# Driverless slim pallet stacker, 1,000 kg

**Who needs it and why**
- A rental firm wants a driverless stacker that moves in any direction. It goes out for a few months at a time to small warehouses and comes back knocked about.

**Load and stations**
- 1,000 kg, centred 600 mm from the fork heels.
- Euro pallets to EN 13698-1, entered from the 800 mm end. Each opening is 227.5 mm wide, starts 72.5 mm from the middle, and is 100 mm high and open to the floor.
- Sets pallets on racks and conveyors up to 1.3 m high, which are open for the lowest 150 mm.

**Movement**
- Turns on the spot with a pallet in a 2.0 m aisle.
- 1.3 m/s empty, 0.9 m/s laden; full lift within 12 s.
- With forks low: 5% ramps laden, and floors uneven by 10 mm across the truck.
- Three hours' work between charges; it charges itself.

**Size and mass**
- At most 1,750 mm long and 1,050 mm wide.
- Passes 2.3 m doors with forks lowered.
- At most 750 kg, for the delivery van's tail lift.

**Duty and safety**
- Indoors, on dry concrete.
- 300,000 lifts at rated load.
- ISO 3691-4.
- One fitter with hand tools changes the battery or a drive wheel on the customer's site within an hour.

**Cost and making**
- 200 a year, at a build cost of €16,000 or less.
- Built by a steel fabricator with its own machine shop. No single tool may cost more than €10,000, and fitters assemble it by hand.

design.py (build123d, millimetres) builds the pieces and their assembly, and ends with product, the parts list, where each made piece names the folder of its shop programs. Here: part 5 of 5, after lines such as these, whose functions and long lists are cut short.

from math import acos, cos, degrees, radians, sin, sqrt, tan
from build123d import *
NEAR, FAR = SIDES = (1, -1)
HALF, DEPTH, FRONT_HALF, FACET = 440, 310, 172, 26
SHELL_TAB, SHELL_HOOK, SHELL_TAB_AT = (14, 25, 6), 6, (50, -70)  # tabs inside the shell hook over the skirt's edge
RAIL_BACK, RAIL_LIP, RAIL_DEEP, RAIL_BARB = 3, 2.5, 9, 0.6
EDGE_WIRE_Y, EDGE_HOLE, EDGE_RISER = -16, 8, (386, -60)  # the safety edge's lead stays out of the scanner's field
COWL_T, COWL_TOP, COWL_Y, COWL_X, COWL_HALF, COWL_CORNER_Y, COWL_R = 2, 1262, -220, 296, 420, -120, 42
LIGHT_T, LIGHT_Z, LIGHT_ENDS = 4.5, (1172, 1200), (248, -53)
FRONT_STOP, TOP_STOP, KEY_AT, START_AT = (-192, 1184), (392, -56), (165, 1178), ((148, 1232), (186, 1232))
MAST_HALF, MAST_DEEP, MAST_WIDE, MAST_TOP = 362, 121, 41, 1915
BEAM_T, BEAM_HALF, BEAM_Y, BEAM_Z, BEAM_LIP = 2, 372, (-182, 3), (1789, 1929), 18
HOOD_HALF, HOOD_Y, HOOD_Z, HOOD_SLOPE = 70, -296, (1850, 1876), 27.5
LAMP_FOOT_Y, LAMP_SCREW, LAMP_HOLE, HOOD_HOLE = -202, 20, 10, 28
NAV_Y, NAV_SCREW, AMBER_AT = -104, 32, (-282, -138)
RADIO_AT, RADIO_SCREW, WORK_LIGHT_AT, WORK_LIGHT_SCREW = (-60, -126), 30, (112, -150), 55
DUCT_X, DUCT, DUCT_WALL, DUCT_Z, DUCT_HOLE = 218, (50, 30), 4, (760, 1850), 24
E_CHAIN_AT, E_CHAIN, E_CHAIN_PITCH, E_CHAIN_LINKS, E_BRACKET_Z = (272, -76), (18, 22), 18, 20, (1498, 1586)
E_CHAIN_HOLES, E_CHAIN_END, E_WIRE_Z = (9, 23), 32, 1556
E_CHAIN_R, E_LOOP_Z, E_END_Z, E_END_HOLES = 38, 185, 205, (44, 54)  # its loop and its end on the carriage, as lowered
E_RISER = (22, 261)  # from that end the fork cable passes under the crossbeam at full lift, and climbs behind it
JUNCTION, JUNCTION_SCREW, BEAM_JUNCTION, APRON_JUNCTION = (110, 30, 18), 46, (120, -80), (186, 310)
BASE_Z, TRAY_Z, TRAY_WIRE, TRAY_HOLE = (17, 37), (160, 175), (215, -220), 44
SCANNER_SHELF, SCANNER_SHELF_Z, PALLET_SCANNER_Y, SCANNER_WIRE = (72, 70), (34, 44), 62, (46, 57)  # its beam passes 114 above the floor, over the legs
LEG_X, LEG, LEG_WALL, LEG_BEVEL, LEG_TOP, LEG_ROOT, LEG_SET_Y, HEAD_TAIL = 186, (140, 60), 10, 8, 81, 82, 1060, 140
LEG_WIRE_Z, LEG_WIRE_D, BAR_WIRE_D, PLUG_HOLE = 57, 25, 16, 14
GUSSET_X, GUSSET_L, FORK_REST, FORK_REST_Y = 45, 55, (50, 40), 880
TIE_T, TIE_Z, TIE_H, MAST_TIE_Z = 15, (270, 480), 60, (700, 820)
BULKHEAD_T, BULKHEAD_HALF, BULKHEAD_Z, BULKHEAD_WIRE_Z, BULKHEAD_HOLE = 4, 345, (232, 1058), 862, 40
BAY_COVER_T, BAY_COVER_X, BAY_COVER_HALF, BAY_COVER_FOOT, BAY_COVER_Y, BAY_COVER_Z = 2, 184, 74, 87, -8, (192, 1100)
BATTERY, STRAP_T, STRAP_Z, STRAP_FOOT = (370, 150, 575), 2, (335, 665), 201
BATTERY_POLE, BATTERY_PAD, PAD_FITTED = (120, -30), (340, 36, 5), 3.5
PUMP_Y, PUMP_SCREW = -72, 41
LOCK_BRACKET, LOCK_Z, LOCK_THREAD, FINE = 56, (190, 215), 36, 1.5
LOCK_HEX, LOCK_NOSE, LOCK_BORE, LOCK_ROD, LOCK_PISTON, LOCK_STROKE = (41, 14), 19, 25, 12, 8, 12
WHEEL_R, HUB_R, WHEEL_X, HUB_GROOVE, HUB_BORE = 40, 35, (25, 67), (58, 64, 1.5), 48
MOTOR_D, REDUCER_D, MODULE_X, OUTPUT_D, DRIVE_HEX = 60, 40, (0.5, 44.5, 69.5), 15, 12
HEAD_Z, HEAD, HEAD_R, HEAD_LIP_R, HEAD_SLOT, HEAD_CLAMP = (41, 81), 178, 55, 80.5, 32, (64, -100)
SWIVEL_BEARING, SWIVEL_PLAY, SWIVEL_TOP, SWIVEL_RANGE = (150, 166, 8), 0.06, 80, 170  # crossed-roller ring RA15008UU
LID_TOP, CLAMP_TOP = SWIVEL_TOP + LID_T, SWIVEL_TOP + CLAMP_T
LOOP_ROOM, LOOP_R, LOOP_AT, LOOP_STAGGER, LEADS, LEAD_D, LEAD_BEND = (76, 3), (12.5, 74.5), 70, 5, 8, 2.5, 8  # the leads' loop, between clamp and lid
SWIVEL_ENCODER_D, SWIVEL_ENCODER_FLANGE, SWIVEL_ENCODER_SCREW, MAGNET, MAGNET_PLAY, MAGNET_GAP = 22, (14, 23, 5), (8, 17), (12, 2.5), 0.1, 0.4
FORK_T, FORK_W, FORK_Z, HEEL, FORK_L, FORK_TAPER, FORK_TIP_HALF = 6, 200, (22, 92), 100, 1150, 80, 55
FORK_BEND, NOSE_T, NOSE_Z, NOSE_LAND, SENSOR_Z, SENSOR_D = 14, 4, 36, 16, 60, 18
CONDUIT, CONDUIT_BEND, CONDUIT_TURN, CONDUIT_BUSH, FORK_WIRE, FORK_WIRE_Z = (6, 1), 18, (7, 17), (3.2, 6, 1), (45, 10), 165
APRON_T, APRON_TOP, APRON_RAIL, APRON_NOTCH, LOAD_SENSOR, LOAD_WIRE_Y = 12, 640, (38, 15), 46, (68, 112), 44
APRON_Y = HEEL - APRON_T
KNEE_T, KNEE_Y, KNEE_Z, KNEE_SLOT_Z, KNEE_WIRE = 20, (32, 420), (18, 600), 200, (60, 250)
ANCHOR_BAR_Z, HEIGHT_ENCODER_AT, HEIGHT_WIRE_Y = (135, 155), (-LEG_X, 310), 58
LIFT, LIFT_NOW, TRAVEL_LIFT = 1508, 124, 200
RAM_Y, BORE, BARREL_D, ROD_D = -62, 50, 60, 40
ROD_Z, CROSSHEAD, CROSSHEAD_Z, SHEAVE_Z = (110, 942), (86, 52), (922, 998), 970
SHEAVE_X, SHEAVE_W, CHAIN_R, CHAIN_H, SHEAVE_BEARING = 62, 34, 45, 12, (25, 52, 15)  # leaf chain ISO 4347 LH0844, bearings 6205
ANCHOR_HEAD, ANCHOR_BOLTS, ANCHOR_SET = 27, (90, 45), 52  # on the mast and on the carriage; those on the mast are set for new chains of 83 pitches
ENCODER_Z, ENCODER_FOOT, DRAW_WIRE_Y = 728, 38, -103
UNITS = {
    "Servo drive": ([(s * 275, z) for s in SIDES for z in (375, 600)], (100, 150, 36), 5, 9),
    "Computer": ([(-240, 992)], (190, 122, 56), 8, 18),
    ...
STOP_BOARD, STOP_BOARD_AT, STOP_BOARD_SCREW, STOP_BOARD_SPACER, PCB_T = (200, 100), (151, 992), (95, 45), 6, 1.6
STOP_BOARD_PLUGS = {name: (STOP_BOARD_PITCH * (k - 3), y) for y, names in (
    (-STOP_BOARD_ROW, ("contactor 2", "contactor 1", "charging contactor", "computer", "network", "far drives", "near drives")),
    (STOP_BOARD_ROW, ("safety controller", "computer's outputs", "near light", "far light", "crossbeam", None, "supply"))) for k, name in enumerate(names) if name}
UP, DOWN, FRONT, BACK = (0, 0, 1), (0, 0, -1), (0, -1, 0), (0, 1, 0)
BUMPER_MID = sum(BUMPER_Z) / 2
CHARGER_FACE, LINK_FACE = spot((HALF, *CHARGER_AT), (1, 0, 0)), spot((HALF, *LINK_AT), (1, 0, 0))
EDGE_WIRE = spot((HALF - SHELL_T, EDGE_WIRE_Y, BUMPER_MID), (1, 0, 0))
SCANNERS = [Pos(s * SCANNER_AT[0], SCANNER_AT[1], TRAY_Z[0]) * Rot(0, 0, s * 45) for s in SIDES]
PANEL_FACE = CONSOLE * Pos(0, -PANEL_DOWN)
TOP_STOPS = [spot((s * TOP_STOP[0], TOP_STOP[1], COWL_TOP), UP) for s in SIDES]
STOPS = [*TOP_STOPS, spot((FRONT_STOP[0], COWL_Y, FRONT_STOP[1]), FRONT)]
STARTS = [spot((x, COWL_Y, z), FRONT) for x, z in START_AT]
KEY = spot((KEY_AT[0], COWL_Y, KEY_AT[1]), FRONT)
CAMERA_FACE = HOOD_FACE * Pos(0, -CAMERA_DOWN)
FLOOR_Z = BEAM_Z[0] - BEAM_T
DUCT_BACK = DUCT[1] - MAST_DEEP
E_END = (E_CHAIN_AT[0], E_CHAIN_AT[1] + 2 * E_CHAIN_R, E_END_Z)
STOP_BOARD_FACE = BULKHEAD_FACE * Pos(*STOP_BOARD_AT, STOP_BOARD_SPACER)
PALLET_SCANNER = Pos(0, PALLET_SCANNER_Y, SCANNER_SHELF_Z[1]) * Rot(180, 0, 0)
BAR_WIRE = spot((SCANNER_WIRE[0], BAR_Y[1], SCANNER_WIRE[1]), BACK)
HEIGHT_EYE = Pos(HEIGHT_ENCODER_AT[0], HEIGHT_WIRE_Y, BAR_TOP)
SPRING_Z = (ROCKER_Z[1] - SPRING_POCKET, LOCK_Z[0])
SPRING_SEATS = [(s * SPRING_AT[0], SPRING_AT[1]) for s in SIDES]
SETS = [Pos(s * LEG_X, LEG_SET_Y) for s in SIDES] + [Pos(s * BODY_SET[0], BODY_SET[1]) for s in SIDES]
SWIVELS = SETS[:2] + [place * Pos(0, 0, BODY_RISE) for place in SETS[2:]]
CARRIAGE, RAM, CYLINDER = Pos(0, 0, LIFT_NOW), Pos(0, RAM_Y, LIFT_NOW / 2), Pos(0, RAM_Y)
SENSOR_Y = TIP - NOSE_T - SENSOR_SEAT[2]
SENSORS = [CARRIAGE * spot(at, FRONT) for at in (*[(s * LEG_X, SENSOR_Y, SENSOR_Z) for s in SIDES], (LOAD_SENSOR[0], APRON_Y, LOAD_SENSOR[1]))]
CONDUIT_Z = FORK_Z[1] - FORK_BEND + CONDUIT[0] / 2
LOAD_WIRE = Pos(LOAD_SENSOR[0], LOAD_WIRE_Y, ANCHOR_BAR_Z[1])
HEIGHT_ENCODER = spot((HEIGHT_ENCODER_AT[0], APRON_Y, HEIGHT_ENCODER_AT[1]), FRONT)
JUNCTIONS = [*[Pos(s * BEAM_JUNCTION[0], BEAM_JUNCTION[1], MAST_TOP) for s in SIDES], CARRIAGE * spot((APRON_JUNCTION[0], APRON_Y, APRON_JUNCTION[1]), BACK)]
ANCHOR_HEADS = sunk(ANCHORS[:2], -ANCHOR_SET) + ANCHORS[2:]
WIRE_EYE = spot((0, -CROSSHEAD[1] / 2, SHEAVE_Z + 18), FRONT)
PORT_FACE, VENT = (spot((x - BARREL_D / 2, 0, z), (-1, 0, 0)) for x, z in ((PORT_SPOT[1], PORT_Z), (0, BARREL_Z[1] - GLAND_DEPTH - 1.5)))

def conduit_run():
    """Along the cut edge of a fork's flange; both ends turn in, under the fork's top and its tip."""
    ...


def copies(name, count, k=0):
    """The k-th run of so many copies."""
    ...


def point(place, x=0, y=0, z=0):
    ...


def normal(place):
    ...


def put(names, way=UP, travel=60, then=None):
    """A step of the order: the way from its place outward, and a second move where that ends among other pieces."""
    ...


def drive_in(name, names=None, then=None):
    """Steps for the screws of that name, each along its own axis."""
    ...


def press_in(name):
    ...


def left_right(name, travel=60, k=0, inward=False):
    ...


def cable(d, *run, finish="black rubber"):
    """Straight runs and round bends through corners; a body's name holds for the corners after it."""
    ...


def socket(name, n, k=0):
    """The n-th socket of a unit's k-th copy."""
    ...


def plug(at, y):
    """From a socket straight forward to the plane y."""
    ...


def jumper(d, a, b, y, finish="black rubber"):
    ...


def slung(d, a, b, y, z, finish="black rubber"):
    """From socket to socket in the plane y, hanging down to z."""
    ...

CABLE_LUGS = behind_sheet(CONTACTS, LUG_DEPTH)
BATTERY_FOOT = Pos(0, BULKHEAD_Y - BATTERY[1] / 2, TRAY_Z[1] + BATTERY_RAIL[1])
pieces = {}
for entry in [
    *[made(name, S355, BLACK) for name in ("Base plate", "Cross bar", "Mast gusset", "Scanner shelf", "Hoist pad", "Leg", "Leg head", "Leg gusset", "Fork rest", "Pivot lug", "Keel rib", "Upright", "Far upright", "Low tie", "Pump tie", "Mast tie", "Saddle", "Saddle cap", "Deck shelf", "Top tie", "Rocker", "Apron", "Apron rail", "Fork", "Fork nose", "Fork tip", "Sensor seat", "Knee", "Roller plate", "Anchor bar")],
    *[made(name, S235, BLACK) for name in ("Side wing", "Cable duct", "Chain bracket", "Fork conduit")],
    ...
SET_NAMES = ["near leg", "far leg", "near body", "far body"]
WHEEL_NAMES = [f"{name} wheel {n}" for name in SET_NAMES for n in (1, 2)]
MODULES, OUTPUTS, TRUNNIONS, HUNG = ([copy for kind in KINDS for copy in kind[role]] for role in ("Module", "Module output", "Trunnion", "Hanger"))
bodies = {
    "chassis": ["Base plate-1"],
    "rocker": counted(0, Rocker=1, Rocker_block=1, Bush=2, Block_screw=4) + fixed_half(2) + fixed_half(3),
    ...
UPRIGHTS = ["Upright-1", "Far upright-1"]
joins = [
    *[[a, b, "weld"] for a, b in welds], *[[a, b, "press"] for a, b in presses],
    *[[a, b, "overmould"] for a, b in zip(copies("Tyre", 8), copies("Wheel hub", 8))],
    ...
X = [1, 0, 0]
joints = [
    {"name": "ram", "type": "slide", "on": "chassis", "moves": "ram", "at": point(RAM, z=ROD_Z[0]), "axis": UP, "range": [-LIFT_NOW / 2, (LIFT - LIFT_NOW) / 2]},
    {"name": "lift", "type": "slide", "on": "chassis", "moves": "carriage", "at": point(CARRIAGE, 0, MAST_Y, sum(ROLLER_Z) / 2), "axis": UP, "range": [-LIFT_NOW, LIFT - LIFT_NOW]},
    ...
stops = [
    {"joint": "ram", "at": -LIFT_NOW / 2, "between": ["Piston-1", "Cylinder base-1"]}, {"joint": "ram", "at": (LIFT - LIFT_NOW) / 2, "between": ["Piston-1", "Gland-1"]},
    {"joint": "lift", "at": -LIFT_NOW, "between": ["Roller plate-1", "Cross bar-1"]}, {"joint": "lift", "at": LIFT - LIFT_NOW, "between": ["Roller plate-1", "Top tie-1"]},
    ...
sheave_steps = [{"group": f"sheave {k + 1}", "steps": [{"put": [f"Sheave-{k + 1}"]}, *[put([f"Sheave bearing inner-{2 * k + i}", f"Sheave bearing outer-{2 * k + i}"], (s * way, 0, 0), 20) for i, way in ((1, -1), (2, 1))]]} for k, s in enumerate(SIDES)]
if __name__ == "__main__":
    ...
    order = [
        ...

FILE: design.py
        {"group": "crosshead", "steps": [
            *sheave_steps, {"put": ["Crosshead-1"]}, put("Sheave axle", X, 130), *drive_in("Axle set screw"), *left_right("Sheave spacer", 50),
            put("@sheave 1", X, 45), put("@sheave 2", (-1, 0, 0), 45), *left_right("Axle washer", 10), *drive_in("Axle screw"), put("Wire eye", FRONT, 15),
            put("Chain keeper"), *drive_in("Chain keeper screw")]},
        {"put": ["@crosshead"], "path": [[0, 0, 25], [0, 150, 0]]}, *drive_in("Rod set screw"),
        put("Duct grommet-1", FRONT, 10), put("Duct grommet-2", BACK, 10),
        {"group": "panel", "steps": [
            {"put": ["Bulkhead-1"]}, put(copies("Standoff", 6), BACK, 15), *press_in("Strap nut"), put(copies("Grommet", 2), FRONT, 10), put("Stop board", FRONT), *drive_in("Board screw"),
            put([copy for name in UNITS for copy in copies(name, len(UNITS[name][0]))], FRONT), *drive_in("Unit screw")]},
        put("@panel", FRONT, 200), *drive_in("Bulkhead screw"),
        put("Battery", FRONT, 200),
        *[step for n in (1, 2) for step in ({"group": f"strap {n}", "steps": [{"put": [f"Battery strap-{n}"]}, put(f"Battery pad-{n}", UP, 45)]}, put(f"@strap {n}", FRONT, 170))], *drive_in("Strap screw"),
        {"group": "deck", "steps": [
            {"put": ["Deck plate-1"]}, *press_in("Deck nut"), put("Deck band", DOWN), *press_in("Band nut"), put("Shoulder wall"), put("Cowl back"), put(copies("Console cheek", 2), FRONT), put("Cowl top"), put(copies("Deck grommet", 2), UP, 10),
            put("Touch panel", normal(PANEL_FACE), 40), *drive_in("Panel screw"),
            put(copies("Stop button", 2), UP, 50), put(["Stop button-3", *copies("Push button", 2), "Key switch"], FRONT, 50),
            *[put(f"Panel nut-{k + 1}", DOWN, 45, (-s * 120, 0, 0)) for k, s in enumerate(SIDES)], put(copies("Panel nut", 6)[2:], BACK, 45),
            *[put(f"{name}-{k + 1}", (s, -1, 0), 40) for name in ("Light strip", "Light bezel") for k, s in enumerate(SIDES)]]},
        put("@deck", UP, 62, (0, -330, 0)), *drive_in("Deck screw", copies("Deck screw", 3), (100, 0, -150)), *drive_in("Deck screw", copies("Deck screw", 3, 1), (-100, 0, -150)),
        {"group": "energy chain", "steps": [{"put": ["Chain bracket-1"]}, put("Energy chain", BACK), *drive_in("Chain screw")]},
        put("@energy chain", BACK, 120), *drive_in("Bracket screw"), put(copies("Hoist ring", 2), BACK, 25),
        {"group": "crossbeam", "steps": [
            {"group": "floor", "steps": [{"put": ["Beam floor-1"]}, put(["Radio", "Work light"], DOWN), *drive_in("Radio screw")]},
            {"group": "hood", "steps": [{"put": ["Camera hood-1"]}, *press_in("Lamp nut")]}, {"group": "chin", "steps": [{"put": ["Hood chin-1"]}, *press_in("Camera nut")]},
            {"put": ["Beam cover-1"]}, *press_in("Floor nut"), *left_right("Beam end"), put("@hood", FRONT), put("@chin", DOWN), *left_right("Hood cheek"), put("Beam grommet", BACK, 10),
            put("Top tie", FRONT, 3, (0, 0, -140)), *drive_in("Beam screw"),
            put(["Navigation scanner", "Scanner dome"]), *drive_in("Navigation screw"), put("Amber lamp"), put(["Junction box", "Beam switch"], DOWN, 140), *drive_in("Junction screw"),
            put("Hood grommet", UP, 10), put("Depth camera", normal(CAMERA_FACE), 40), *drive_in("Camera screw"), put("Spot lamp"), *drive_in("Lamp screw"), put("@floor", DOWN), *drive_in("Floor screw")]},
        put("@crossbeam", UP, 150), *drive_in("Mast screw"),
        put("Bumper rail", FRONT, 340), *drive_in("Rail screw"), put("Safety edge", FRONT, 340),
        {"group": "shell", "steps": [
            {"group": "contacts", "steps": [{"put": ["Contact block-1"]}, put(copies("Contact plate", 2), X, 15), *drive_in("Contact screw"),
                                            *[put(copies(name, 2), (-1, 0, 0), 30) for name in ("Contact sleeve", "Cable lug", "Contact washer", "Contact nut")]]},
            {"put": ["Shell-1"]}, put(copies("Shell tab", 4), BACK, 80), *press_in("Link nut"),
            put("@contacts", (-1, 0, 0), 25), *drive_in("Charger screw"), put(copies("Charger nut", 2), (-1, 0, 0), 15), put("Optical link", X, 30), *drive_in("Link screw")]},
        put("@shell", UP, SHELL_HOOK + 2, (0, -330, 0)), *drive_in("Shell screw"),
        put("Pallet", UP, 150), put("Load"),
    ]

    # Supply and wiring
    # 48 V, from the battery (150 A peak; the key switch opens its own contactor) through the 160 A fuse, on 25 mm2, to the fuse block and
    # to Contactor-1 and Contactor-2 in series; minus goes to the pump controller and the block's bar.
    # Behind the contactors, which close once the precharge unit has filled the capacitors, at 1 A:
    #     pump controller, 60 A -> pump motor, and its valve outputs -> holding and lowering valves
    #     a 40 A fuse and 2 x 6 mm2 for each side's two servo drives, 2 x 8 A and 2 x 20 A peak each
    #         -> for each wheel set a motor cable of 6 x 1.5 mm2 and a screened cable for encoders and brakes
    #         -> plug, then six loose cores of 1.5 mm2 and two screened signal leads in a greased, rolling loop under the swivel's lid
    #     a 40 A fuse and 2 x 4 mm2 for the shunt regulator, 54 A for 1 s
    #     a 5 A fuse for the precharge unit's outlet
    # Ahead of them:
    #     a 63 A fuse, the two-pole charging contactor and the charging socket for the plates, 50 A on 16 mm2; both stay dead until the optical link answers,
    #         and their leads hang in a loop, so that the shell is drawn forward before they are unplugged
    #     a 15 A fuse for the DC converter, and a 5 A fuse for the precharge unit's inlet
    # 24 V, 10.4 A of the DC converter's 20, on 2.5 mm2 to the stop board, which has a fuse for each branch:
    #     3 A: computer, 1.5 A -> CAN to the servo drives, swivel encoders, pump controller and battery; optical link
    #     3 A for each side: two drives' logic, their encoders and two brakes, 1.7 A; they stay supplied through every stop
    #     3 A: safety controller, 1.8 A -> scanners, lit buttons, draw-wire encoder, lock valve, precharge unit, and fork module -> sensors, height encoder
    #     2 A: network switch, 0.5 A -> touch panel
    #     2 A: beam switch, 1 A, through the junction box -> navigation scanner, depth camera, radio
    #     2 A: the coils of the three contactors, 1.2 A
    #     2 A: lamps, 1 A, on transistor outputs: light strips, and through the junction box the spot lamp, amber lamp and work light
    # Stop circuit: the three stop buttons, the safety edge, the three scanners and, through the fork module, the fork-tip sensors and the
    # height encoder feed the safety controller; the drives give it safe speed and heading.
    #     Every stop is of category 1: the drives brake on a ramp, into the battery, and within 0.8 s lose their torque and drop the brakes.
    #     After a button or the edge both contactors then open. Without power the four brakes alone give 1,760 N, 11% of the laden truck's weight.
    #     Each channel has its own STO and pump-enable core, its own force-guided relay and its own contactor; relays and contactors are read back.
    #     It travels with the forks raised by 200, so that the pallet scanner sees under them and under the pallet: 1.5 m/s empty, 1 m/s laden.
    #     Forks first, or with the forks over 300 mm, speed is held to 0.3 m/s, and to 0.1 m/s while a scanner is muted for docking.
    #     The height encoder reads the carriage and the draw-wire encoder the ram: if they differ by 10 mm a chain is slack, and lowering and travel stop.
    #     Over 300 mm, and without power, the lock valve between the two lock cylinders is shut: the rocker is then rigid, and the truck stands on four sets.
    # Only the red and black 48 V leads and those in the swivels are single cores. Plugs and the ties that relieve each cable are left out
    RED, GREY, POWER = "red rubber", "grey rubber", "orange rubber"
    terminal = {name: point(STOP_BOARD_FACE, *place, PCB_T + 6) for name, place in STOP_BOARD_PLUGS.items()}
    plus, minus = (point(BATTERY_FOOT, s * BATTERY_POLE[0], BATTERY_POLE[1], BATTERY[2] + 16) for s in SIDES)
    POLE_Y, POLE_Z = plus[1:]
    servo = lambda k, n: socket("Servo drive", n, k)
    safety = lambda n: socket("Safety controller", n)
    computer = lambda n: socket("Computer", n)
    pump = lambda n: socket("Pump controller", n)
    network = lambda n: socket("Network switch", n)
    converter = lambda n: socket("DC converter", n)
    fuse = lambda n: socket("Fuse holder", n)
    block = lambda n: socket("Fuse block", n)
    main = lambda n: socket("Contactor", n)
    second = lambda n: socket("Contactor", n, 1)
    precharge = lambda n: socket("Precharge", n)
    charging = lambda n: socket("Charging contactor", n)
    inlet = lambda n: socket("Charging socket", n)
    valve = lambda n: socket("Lock valve", n)
    up_to = lambda at, y: plug(at, y)[::-1]

    def to_drives(d, start, s, n, x, y, finish):
        """Down beside the battery to the upper drive, and on to the lower one."""
        upper, lower = (servo(2 * (s < 0) + k, n if s > 0 else 4 - n) for k in (1, 0))
        z = 858 - 6 * d
        return [cable(d, *plug(start, y), (start[0], y, z), (s * x, y, z), (upper[0], -216, 720), *up_to(upper, -216), finish=finish), jumper(d, upper, lower, -202, finish)]

    def swivel_lead(k, n, plug_at):
        """From a set's plug in by the lid's notch, along the loop's outer track, round its bend, back along the inner track and down to a module."""
        here, fixed, turning, z = SWIVELS[k], "chassis" if k < 2 else "rocker", f"{SET_NAMES[k]} set", CLAMP_TOP + LOOP_ROOM[1] / 2
        x, inner, outer, bend = ((LEADS - 1) / 2 - n) * LEAD_D, LOOP_R[0] + n * LEAD_D, LOOP_R[1] - n * LEAD_D, LOOP_AT - n * LOOP_STAGGER
        entry = -acos(((LEADS - 1) / 2 * LEAD_D + LEAD_BEND) / (LOOP_R[1] + LEAD_BEND))

        def track(body, r, start, end):
            way = 1 if end > start else -1
            return [[body, point(here, r * cos(a), r * sin(a), z), [round(-way * sin(a), 3), round(way * cos(a), 3), 0]] for a in (start + (end - start) * i / 4 for i in range(5))]

        if k < 2:
            run = [(plug_at[0] + x, *plug_at[1:]), point(here, x, 2 - HEAD_TAIL, LEG_WIRE_Z), point(here, x, -HEAD / 2 - 12, z)]
        else:
            run = [(plug_at[0] + x, *plug_at[1:]), (plug_at[0] + x, plug_at[1], 150), fixed, point(here, x, -HEAD / 2 - 17, z + 26), point(here, x, -HEAD / 2 - 17, z)]
        lead = cable(LEAD_D, *run, point(here, x, (LOOP_R[1] + LEAD_BEND) * sin(entry), z), finish=GREY if n % 4 == 3 else POWER)
        tip, y = here * Rot(0, 0, bend) * Pos((inner + outer) / 2, (outer - inner) / 2, z), min(inner, MOTOR_D / 2 - 3)
        lead["through"] += [
            *track(fixed, outer, entry, radians(bend)), [turning, point(tip), normal(tip * Rot(0, -90, 0))], *track(turning, inner, radians(bend), radians(-90)),
            [turning, point(here, -LEAD_BEND, -inner, z - LEAD_BEND), DOWN],
            [f"{SET_NAMES[k]} axle", point(SETS[k], -LEAD_BEND if n < LEADS / 2 else 4, -y, WHEEL_R + sqrt(MOTOR_D ** 2 / 4 - y ** 2)), DOWN]]
        return lead

    def set_cables(k):
        """Motor and signal cables from a drive to a set's plug, the leads from there to both modules, and the one on to the swivel's encoder."""
        s, here, name, (x, y) = SIDES[k % 2], SWIVELS[k], SET_NAMES[k], TRAY_WIRE
        joint = (s * x, y - 8, 215) if k > 1 else point(here, 0, -HEAD_TAIL - 50, LEG_WIRE_Z)

        def to_plug(d, n, off, finish):
            start = servo(2 * (s < 0) + (k > 1), n if s > 0 else 4 - n)
            if k > 1:
                return cable(d, *plug(start, joint[1]), (joint[0] + off, joint[1], 280), (joint[0] + off, *joint[1:]), finish=finish)
            down = [*plug(start, y + 5), (s * x + off, y + 5, 270), (s * x + off, y + 5, 140)]
            return cable(d, *down, (s * LEG_X + off, -52, 144), (s * LEG_X + off, -52, LEG_WIRE_Z), (joint[0] + off, *joint[1:]), finish=finish)

        encoder = cable(LEAD_D, f"{name} set", point(here, 4, 10, SWIVEL_TOP - SWIVEL_ENCODER_FLANGE[2]), f"{name} axle", point(SETS[k], 4, 10, WHEEL_R + MOTOR_D / 2 - 2), finish=GREY)
        return [to_plug(10, 3, -4, POWER), to_plug(5, 4, 5, GREY), *[swivel_lead(k, n, joint) for n in range(LEADS)], encoder]

    def from_deck(d, head, x, end, y):
        """From behind a fitting on the deck, down through the deck plate's window."""
        return cable(d, *head, (x, -187, 1150), (x, -187, 1085), (end[0], y, 1070), *up_to(end, y), finish=GREY)

    def in_duct(d, start, y, x, top):
        return [*plug(start, y), (DUCT_X + x, y + 20, BULKHEAD_WIRE_Z - 4), (DUCT_X + x, -190, BULKHEAD_WIRE_Z - 4), (DUCT_X + x, DUCT_BACK - 11, BULKHEAD_WIRE_Z - 4), (DUCT_X + x, DUCT_BACK - 11, 1000), (DUCT_X + x, 12 - MAST_DEEP, top)]

    def to_pump(start, y, x, z):
        return [*plug(start, y), (x - DUCT_X, y, BULKHEAD_WIRE_Z + z), (x - DUCT_X, PUMP_Y, BULKHEAD_WIRE_Z + z)]

    box = lambda k, n: point(JUNCTIONS[k], 14 * n - 35, 0, 1 - JUNCTION[2])
    under = lambda at, z: (at[0], at[1], z)
    behind = lambda at: (at[0], 40, at[2])
    E_LOOP_NOW, E_CHAIN_FOOT = E_LOOP_Z + LIFT_NOW / 2, E_BRACKET_Z[0] - E_CHAIN_PITCH * E_CHAIN_LINKS
    hanging = [
        ["chassis", [*E_CHAIN_AT, E_CHAIN_FOOT], DOWN], ["ram", [*E_CHAIN_AT, E_LOOP_NOW], DOWN], ["ram", [E_END[0], E_END[1] - E_CHAIN_R, E_LOOP_NOW - E_CHAIN_R], BACK],
        ["ram", [*E_END[:2], E_LOOP_NOW], UP], ["carriage", point(CARRIAGE, *E_END), UP]]
    fork_cable = cable(6, *in_duct(6, safety(6), -262, -6, E_WIRE_Z), (DUCT_X - 4, -38, E_WIRE_Z), (E_CHAIN_AT[0], E_CHAIN_AT[1] + 1, E_WIRE_Z + 4), (E_CHAIN_AT[0], E_CHAIN_AT[1] + 1, E_BRACKET_Z[0]), finish=GREY)
    riser = [(box(2, 0)[0], E_RISER[0], z) for z in (E_RISER[1], APRON_JUNCTION[1])]
    fork_cable["through"] += hanging + cable(6, "carriage", *[point(CARRIAGE, *at) for at in ((*E_END[:2], E_END_Z + 25), (*E_END[:2], E_RISER[1]), *riser)], box(2, 0))["through"]
    LOCK_TOP = LOCK_Z[1] + LOCK_HEX[1]
    UNDER_FORK = FORK_Z[1] - FORK_T - 1.6 + LIFT_NOW
    by_knee = lambda x, off=0: point(CARRIAGE, x, KNEE_WIRE[0], KNEE_WIRE[1] + off)

    def along_fork(x):
        """Down the apron's slot, under a fork's top, through the conduit beside its window, and on to the tip."""
        wire, slot, z, run = x + FORK_WIRE[0], HEEL - APRON_T / 2, CONDUIT_Z + LIFT_NOW, conduit_run()
        (x0, y0), (x1, y1), (inward, along) = run[0], run[-1], CONDUIT_TURN
        down = [by_knee(wire, 4), (wire, KNEE_WIRE[0], FORK_WIRE_Z + LIFT_NOW), (wire, slot, FORK_WIRE_Z + LIFT_NOW - 30), (wire, slot, UNDER_FORK), (wire, FORK_REST_Y, UNDER_FORK)]
        conduit = [(x + x0 - inward, y0 - along, z), *[(x + p[0], p[1], z) for p in run[1:3]], (x + x1 - inward, y1 + along, z)]
        return [*down, (x + 78, FORK_REST_Y + 60, UNDER_FORK), *conduit, (x, SENSOR_Y - 46, SENSOR_Z + LIFT_NOW)]

    cables = [
        # leaf chains LH0844, over the sheaves
        *[{"d": CHAIN_H, "finish": "blackened steel", "through": [
            ["chassis", point(ANCHOR_HEADS[k], z=ANCHOR_HEAD), UP], ["ram", point(RAM, s * SHEAVE_X, -CHAIN_R, SHEAVE_Z), UP],
            *[["ram", point(RAM, s * SHEAVE_X, -CHAIN_R * cos(radians(a)), SHEAVE_Z + CHAIN_R * sin(radians(a))), [0, sin(radians(a)), cos(radians(a))]] for a in (45, 90, 135, 180)],
            ["carriage", point(ANCHOR_HEADS[k + 2], z=ANCHOR_HEAD), DOWN]]} for k, s in enumerate(SIDES)],
        {"d": 1, "finish": "steel", "through": [["chassis", [0, DRAW_WIRE_Y, ENCODER_Z + 25], UP], ["ram", point(RAM * WIRE_EYE, z=RAM_Y - CROSSHEAD[1] / 2 - DRAW_WIRE_Y), UP]]},
        {"d": 1, "finish": "steel", "through": [["chassis", point(HEIGHT_EYE, z=20), UP], ["carriage", point(CARRIAGE * HEIGHT_ENCODER, 0, -25, APRON_Y - HEIGHT_WIRE_Y), UP]]},
        {"d": 20, "finish": "black plastic", "through": hanging},
        # pressure hose
        cable(12, point(CYLINDER * PORT_FACE, 0, 42, 13), point(CYLINDER * PORT_FACE, 0, 88, 13), (54 - BAY_COVER_X, PUMP_Y + 22, 165), (54 - BAY_COVER_X, PUMP_Y + 46, 260), (54 - BAY_COVER_X, PUMP_Y + 46, TIE_Z[1] - TIE_H / 2 - 20)),
        # hoses between the lock cylinders and their valve
        cable(5, (*SPRING_SEATS[0], LOCK_TOP), (*SPRING_SEATS[0], 256), (276, -196, 226), (266, -131, 192), (-236, -131, 192), (valve(2)[0], -200, 200), *up_to(valve(2), -200)),
        cable(5, (*SPRING_SEATS[1], LOCK_TOP), (*SPRING_SEATS[1], valve(0)[2]), (-312, -204, valve(0)[2]), *up_to(valve(0), -204)),
        # 48 V
        cable(9, plus, (fuse(1)[0], POLE_Y, POLE_Z), *up_to(fuse(1), POLE_Y), finish=RED),
        jumper(9, fuse(0), main(0), -240, RED), cable(9, *plug(main(3), -226), (main(3)[0], -226, 802), (second(0)[0], -272, 802), *up_to(second(0), -272), finish=RED), jumper(9, second(3), pump(5), -268, RED),
        slung(4, block(8), precharge(2), -250, 800, RED), slung(4, block(9), precharge(1), -244, 812, RED),
        cable(9, minus, (minus[0], POLE_Y - 40, POLE_Z), (pump(4)[0], POLE_Y - 40, pump(4)[2]), pump(4)),
        slung(9, fuse(0), block(0), -216, 802, RED), slung(9, second(3), block(3), -226, 802, RED),
        cable(9, minus, (minus[0] + 40, -272, 790), (200, -272, 790), (block(4)[0], -230, 790), *up_to(block(4), -230)),
        *[cable(8, *to_pump(pump(n), y, 10 * s, -6), (s * 22 - BAY_COVER_X, PUMP_Y, 780), (s * 22 - BAY_COVER_X, PUMP_Y, TIE_Z[1] + TIE_H / 2 + 174), finish=finish) for n, y, s, finish in ((1, -214, 1, RED), (2, -226, -1, "black rubber"))],
        *[cable(4, *to_pump(pump(0), -200, 6 * s, 8)[:3], (6 * s - DUCT_X, PUMP_Y + 46, BULKHEAD_WIRE_Z + 8), (s * 54 - BAY_COVER_X, PUMP_Y + 46, 790), (s * 54 - BAY_COVER_X, PUMP_Y + 46, TIE_Z[1] + TIE_H / 2 + 45), finish=GREY) for s in SIDES],
        *to_drives(10, block(5), NEAR, 0, 235, -226, POWER), *to_drives(10, block(6), FAR, 0, 235, -222, POWER),
        jumper(8, block(7), socket("Shunt regulator", 0), -210, POWER), slung(7, block(2), converter(0), -212, 928, POWER),
        jumper(8, block(1), charging(1), -236, RED), jumper(8, block(4), charging(3), -226),
        *[cable(8, *plug(charging(n), y), (x, y, 690), (x, y, 300), *up_to(inlet(m), y), finish=finish) for n, m, x, y, finish in ((0, 0, 204, -262, RED), (4, 1, 216, -252, "black rubber"))],
        *[cable(8, point(place, -30, 0, 5), (HALF - 28, -140, point(place)[2]), (x, -150, 470), (x, -110, 560), (x, -60, 470), (x, -90, 270), (x - 16, y, 286), *up_to(inlet(m), y), finish=finish)
          for place, m, x, y, finish in ((CABLE_LUGS[0], 2, 376, -206, RED), (CABLE_LUGS[1], 3, 388, -196, "black rubber"))],
        # 24 V and signals on the bulkhead
        cable(7, *plug(converter(1), -232), (converter(1)[0], -232, 935), (terminal["supply"][0], -232, 935), *up_to(terminal["supply"], -232), finish=GREY),
        jumper(4, terminal["contactor 1"], main(1), -222, GREY), jumper(4, terminal["contactor 2"], second(1), -232, GREY), jumper(4, terminal["charging contactor"], charging(2), -222, GREY),
        jumper(4, main(2), safety(12), -232, GREY), jumper(4, second(2), safety(13), -236, GREY), jumper(4, pump(6), safety(3), -226, "yellow rubber"), slung(4, safety(14), precharge(0), -232, 810, GREY),
        cable(4, *plug(safety(7), -256), (-200, -256, 800), (-200, -256, 300), *up_to(valve(1), -236), finish="yellow rubber"),
        *[one for s, name in zip(SIDES, ("near drives", "far drives")) for one in (*to_drives(5, safety(3 + 2 * s), s, 1, 258, -244, "yellow rubber"), *to_drives(4, computer(1), s, 2, 271, -232, GREY), *to_drives(4, terminal[name], s, 2, 265, -238, GREY))],
        jumper(5, terminal["computer"], computer(3), -244, GREY), jumper(4, terminal["network"], network(1), -232, GREY), jumper(5, terminal["safety controller"], safety(4), -230, GREY), jumper(4, terminal["computer's outputs"], computer(4), -250, GREY),
        jumper(5, computer(7), network(0), -238, "blue rubber"), jumper(4, computer(6), safety(0), -226, "blue rubber"), jumper(4, computer(5), pump(3), -218, GREY),
        cable(4, *plug(pump(3), -254), (0, -254, POLE_Z + 26), (0, -254, POLE_Z - 5), finish=GREY),
        cable(4, (-28, -107, 714), (-46, -107, 714), (-58, -128, 684), (-128, -128, 684), (-128, -108, 702), (-128, -108, 850), (-DUCT_X, -108, BULKHEAD_WIRE_Z + 12), (-DUCT_X, -206, BULKHEAD_WIRE_Z + 12), (safety(2)[0], -228, 925), *up_to(safety(2), -228), finish="yellow rubber"),
        cable(4, point(LINK_FACE, z=-22), point(LINK_FACE, z=-50), (HALF - 56, -170, 600), (HALF - 100, -190, 900), (230, -256, 935), *up_to(computer(5), -256), finish=GREY),
        # wheel sets
        *[one for k in range(4) for one in set_cables(k)],
        # scanners and safety edge
        *[cable(5, point(SCANNERS[k], z=-7), point(SCANNERS[k], z=70), (s * 372, -180, 280), (s * 345, -190, 900), (s * 240, -248, 925), *up_to(safety(9 - k), -248), finish="yellow rubber") for k, s in enumerate(SIDES)],
        cable(5, point(PALLET_SCANNER, z=-7), (0, PALLET_SCANNER_Y, 20), (SCANNER_WIRE[0], PALLET_SCANNER_Y + 10, 20), point(BAR_WIRE, z=48), point(BAR_WIRE, z=-70), (SCANNER_WIRE[0], -50, 122), (110, -76, 122),
              (TRAY_WIRE[0] + 15, -100, 142), (TRAY_WIRE[0] + 15, TRAY_WIRE[1], 142), (TRAY_WIRE[0] + 15, TRAY_WIRE[1], 200), (196, -236, 290), (196, -236, 920), *up_to(safety(11), -246), finish="yellow rubber"),
        cable(4, point(EDGE_WIRE, z=RAIL_BACK + 1), (EDGE_RISER[0], EDGE_WIRE_Y, BUMPER_MID), (*EDGE_RISER, BUMPER_MID), (*EDGE_RISER, 200), (HALF - 60, -186, 240), (355, -205, 910), (250, -252, 940), *up_to(safety(10), -252), finish="yellow rubber"),
        # deck
        *[cable(4, point(TOP_STOPS[k], z=-44), point(TOP_STOPS[k], z=-215), (s * 385, -150, 1030), (s * 300, -232, 1010), *up_to(safety(17 - k), -236), finish="yellow rubber") for k, s in enumerate(SIDES)],
        from_deck(4, [point(STOPS[2], z=-44), point(STOPS[2], z=-66), (FRONT_STOP[0] + 30, -154, 1150)], -130, safety(15), -240),
        cable(4, point(KEY, z=-44), point(KEY, z=-66), (KEY_AT[0] - 26, -154, 1150), (112, -187, 1150), (112, -187, 1085), (12, -276, 1040), (12, -276, POLE_Z + 40), (12, -254, POLE_Z + 20), (12, -254, POLE_Z - 5), finish=GREY),
        *[from_deck(4, [point(place, z=-44), point(place, z=-70), (x, -150, 1200)], x, safety(n), -234) for place, x, n in zip(STARTS, (124, 206), (19, 20))],
        *[cable(4, (s * (LIGHT_ENDS[0] + 10), COWL_Y - 0.5, sum(LIGHT_Z) / 2), (s * (LIGHT_ENDS[0] + 10), -190, sum(LIGHT_Z) / 2), (s * 250, -190, 1080), (terminal[name][0], -228, 1075), *up_to(terminal[name], -228), finish=GREY) for s, name in zip(SIDES, ("near light", "far light"))],
        cable(5, point(PANEL_FACE, z=-26), point(PANEL_FACE, z=-60), (0, -220, 1080), (0, -240, 1010), *up_to(network(2), -240), finish="blue rubber"),
        # crossbeam
        cable(6, *in_duct(6, network(3), -266, 1, DUCT_Z[1] + 25), (150, -106, DUCT_Z[1] + 25), under(box(1, 5), 1862), box(1, 5), finish="blue rubber"),
        cable(5, *in_duct(5, terminal["crossbeam"], -244, 6.5, DUCT_Z[1] + 44), under(box(0, 5), 1862), box(0, 5), finish=GREY),
        cable(5, box(0, 0), under(box(0, 0), 1850), under(box(1, 0), 1850), box(1, 0), finish=GREY),
        cable(5, box(1, 4), under(box(1, 4), 1870), (0, NAV_Y, 1870), (0, NAV_Y, BEAM_Z[1] + 9), finish="blue rubber"),
        cable(4, box(1, 3), under(box(1, 3), 1858), (-6, -140, HOOD_Z[0] - 5), (-6, -205, HOOD_Z[0] - 5), point(CAMERA_FACE, -6, 0, -44), point(CAMERA_FACE, -6, 0, -24), finish="blue rubber"),
        cable(4, box(0, 2), under(box(0, 2), 1852), (6, -140, HOOD_Z[0]), (0, LAMP_FOOT_Y, HOOD_Z[0]), (0, LAMP_FOOT_Y, HOOD_Z[1] + 22), (0, LAMP_FOOT_Y - 34, HOOD_Z[1] + 26), finish=GREY),
        cable(4, box(0, 1), under(box(0, 1), 1840), (*AMBER_AT, 1840), (*AMBER_AT, BEAM_Z[1] - 16), finish=GREY),
        *[cable(4, box(k, n), under(box(k, n), 1826), (*at, 1826), (*at, FLOOR_Z), finish=GREY) for k, n, at in ((1, 2, RADIO_AT), (0, 3, WORK_LIGHT_AT))],
        # carriage
        fork_cable,
        cable(4, "carriage", box(2, 5), behind(box(2, 5)), by_knee(140, -5), by_knee(-134, -5), *[point(CARRIAGE * HEIGHT_ENCODER, x, 14, APRON_Y - KNEE_WIRE[0]) for x in (52, 26)], finish=GREY),
        cable(4, "carriage", box(2, 2), behind(box(2, 2)), by_knee(130), by_knee(LOAD_SENSOR[0]), point(CARRIAGE * LOAD_WIRE, z=30), point(SENSORS[2], z=APRON_Y - LOAD_WIRE_Y), point(SENSORS[2], z=24), finish=GREY),
        *[cable(3, "carriage", box(2, n), behind(box(2, n)), *through, *along_fork(x), point(SENSORS[k], z=24), finish=GREY)
          for k, n, x, through in ((0, 1, LEG_X, []), (1, 4, -LEG_X, [by_knee(140, 4)]))],
    ]

    raised = lambda mm: {"ram": mm, "sheave 1": degrees(mm / CHAIN_R), "sheave 2": degrees(mm / CHAIN_R)}
    swivels = lambda angle: {f"{name} swivel": angle for name in SET_NAMES}
    travelling = raised((TRAVEL_LIFT - LIFT_NOW) / 2)
    product = {
        "name": "Driverless slim pallet stacker, 1,000 kg",
        "yearly": 200,
        "pieces": pieces,
        "bodies": bodies,
        "joins": joins,
        "joints": joints,
        "stops": stops,
        "couples": [
            {"follows": "lift", "drive": "ram", "ratio": 2, "cable": True},
            *[{"follows": f"roller {k + 1}", "drive": "lift", "friction": True, "between": [f"Mast roller-{k + 1}", UPRIGHTS[k // 2]]} for k in range(4)],
        ],
        "followers": [{"joint": f"lock {n}", "between": [f"Lock plunger-{n}", "Rocker-1"], "toward": -1} for n in (1, 2)],  # the valve's accumulator presses them down
        "springs": [{"copy": f"Spring-{k + 1}", "from": ["chassis", [*seat, SPRING_Z[1]]], "to": ["rocker", [*seat, SPRING_Z[0]]]} for k, seat in enumerate(SPRING_SEATS)],
        "rolls": {"along": BACK, "wheels": [[name, f"Tyre-{k + 1}"] for k, name in enumerate(WHEEL_NAMES)]},
        "drives": [
            {"joint": "ram", "by": ["Barrel-1", "Rod-1"], "rated": 24500, "peak": 27500, "speed": 80, "brake": True},  # 125 and 140 bar on the 50 bore; the holding valve is its brake
            *[{"joint": name, "by": [MODULES[k], OUTPUTS[k]], "rated": 7.6, "peak": 19, "speed": 2250, "brake": k > 3} for k, name in enumerate(WHEEL_NAMES)],  # the module's own rating: 0.95 N m through 8:1, at 8 and 20 A
        ],
        "tools": [{"on": "Fork-1", "at": point(CARRIAGE, 0, HEEL + 600, FORK_Z[1]), "payload_kg": 1000}],
        "carries": [{"on": copies("Fork", 2), "newtons": 9810}],
        "cables": cables,
        "order": order,
        "show": [
            {"move": travelling, "seconds": 0.4},
            {"move": {"roll": 500}, "seconds": 1.1},
            {"move": raised((LIFT - LIFT_NOW) / 2), "seconds": 2},
            {"move": travelling, "seconds": 1.3},
            {"move": swivels(90), "seconds": 0.5},
            {"move": swivels(0), "seconds": 0.5},
            {"move": {"roll": 0}, "seconds": 0.9},
            {"move": raised(0), "seconds": 0.3},
        ],
        "spec": {"grams": 650000, "volts": 48, "watts": 4600, "loads": [{"in": "Barrel-1", "bar": 140}]},
    }
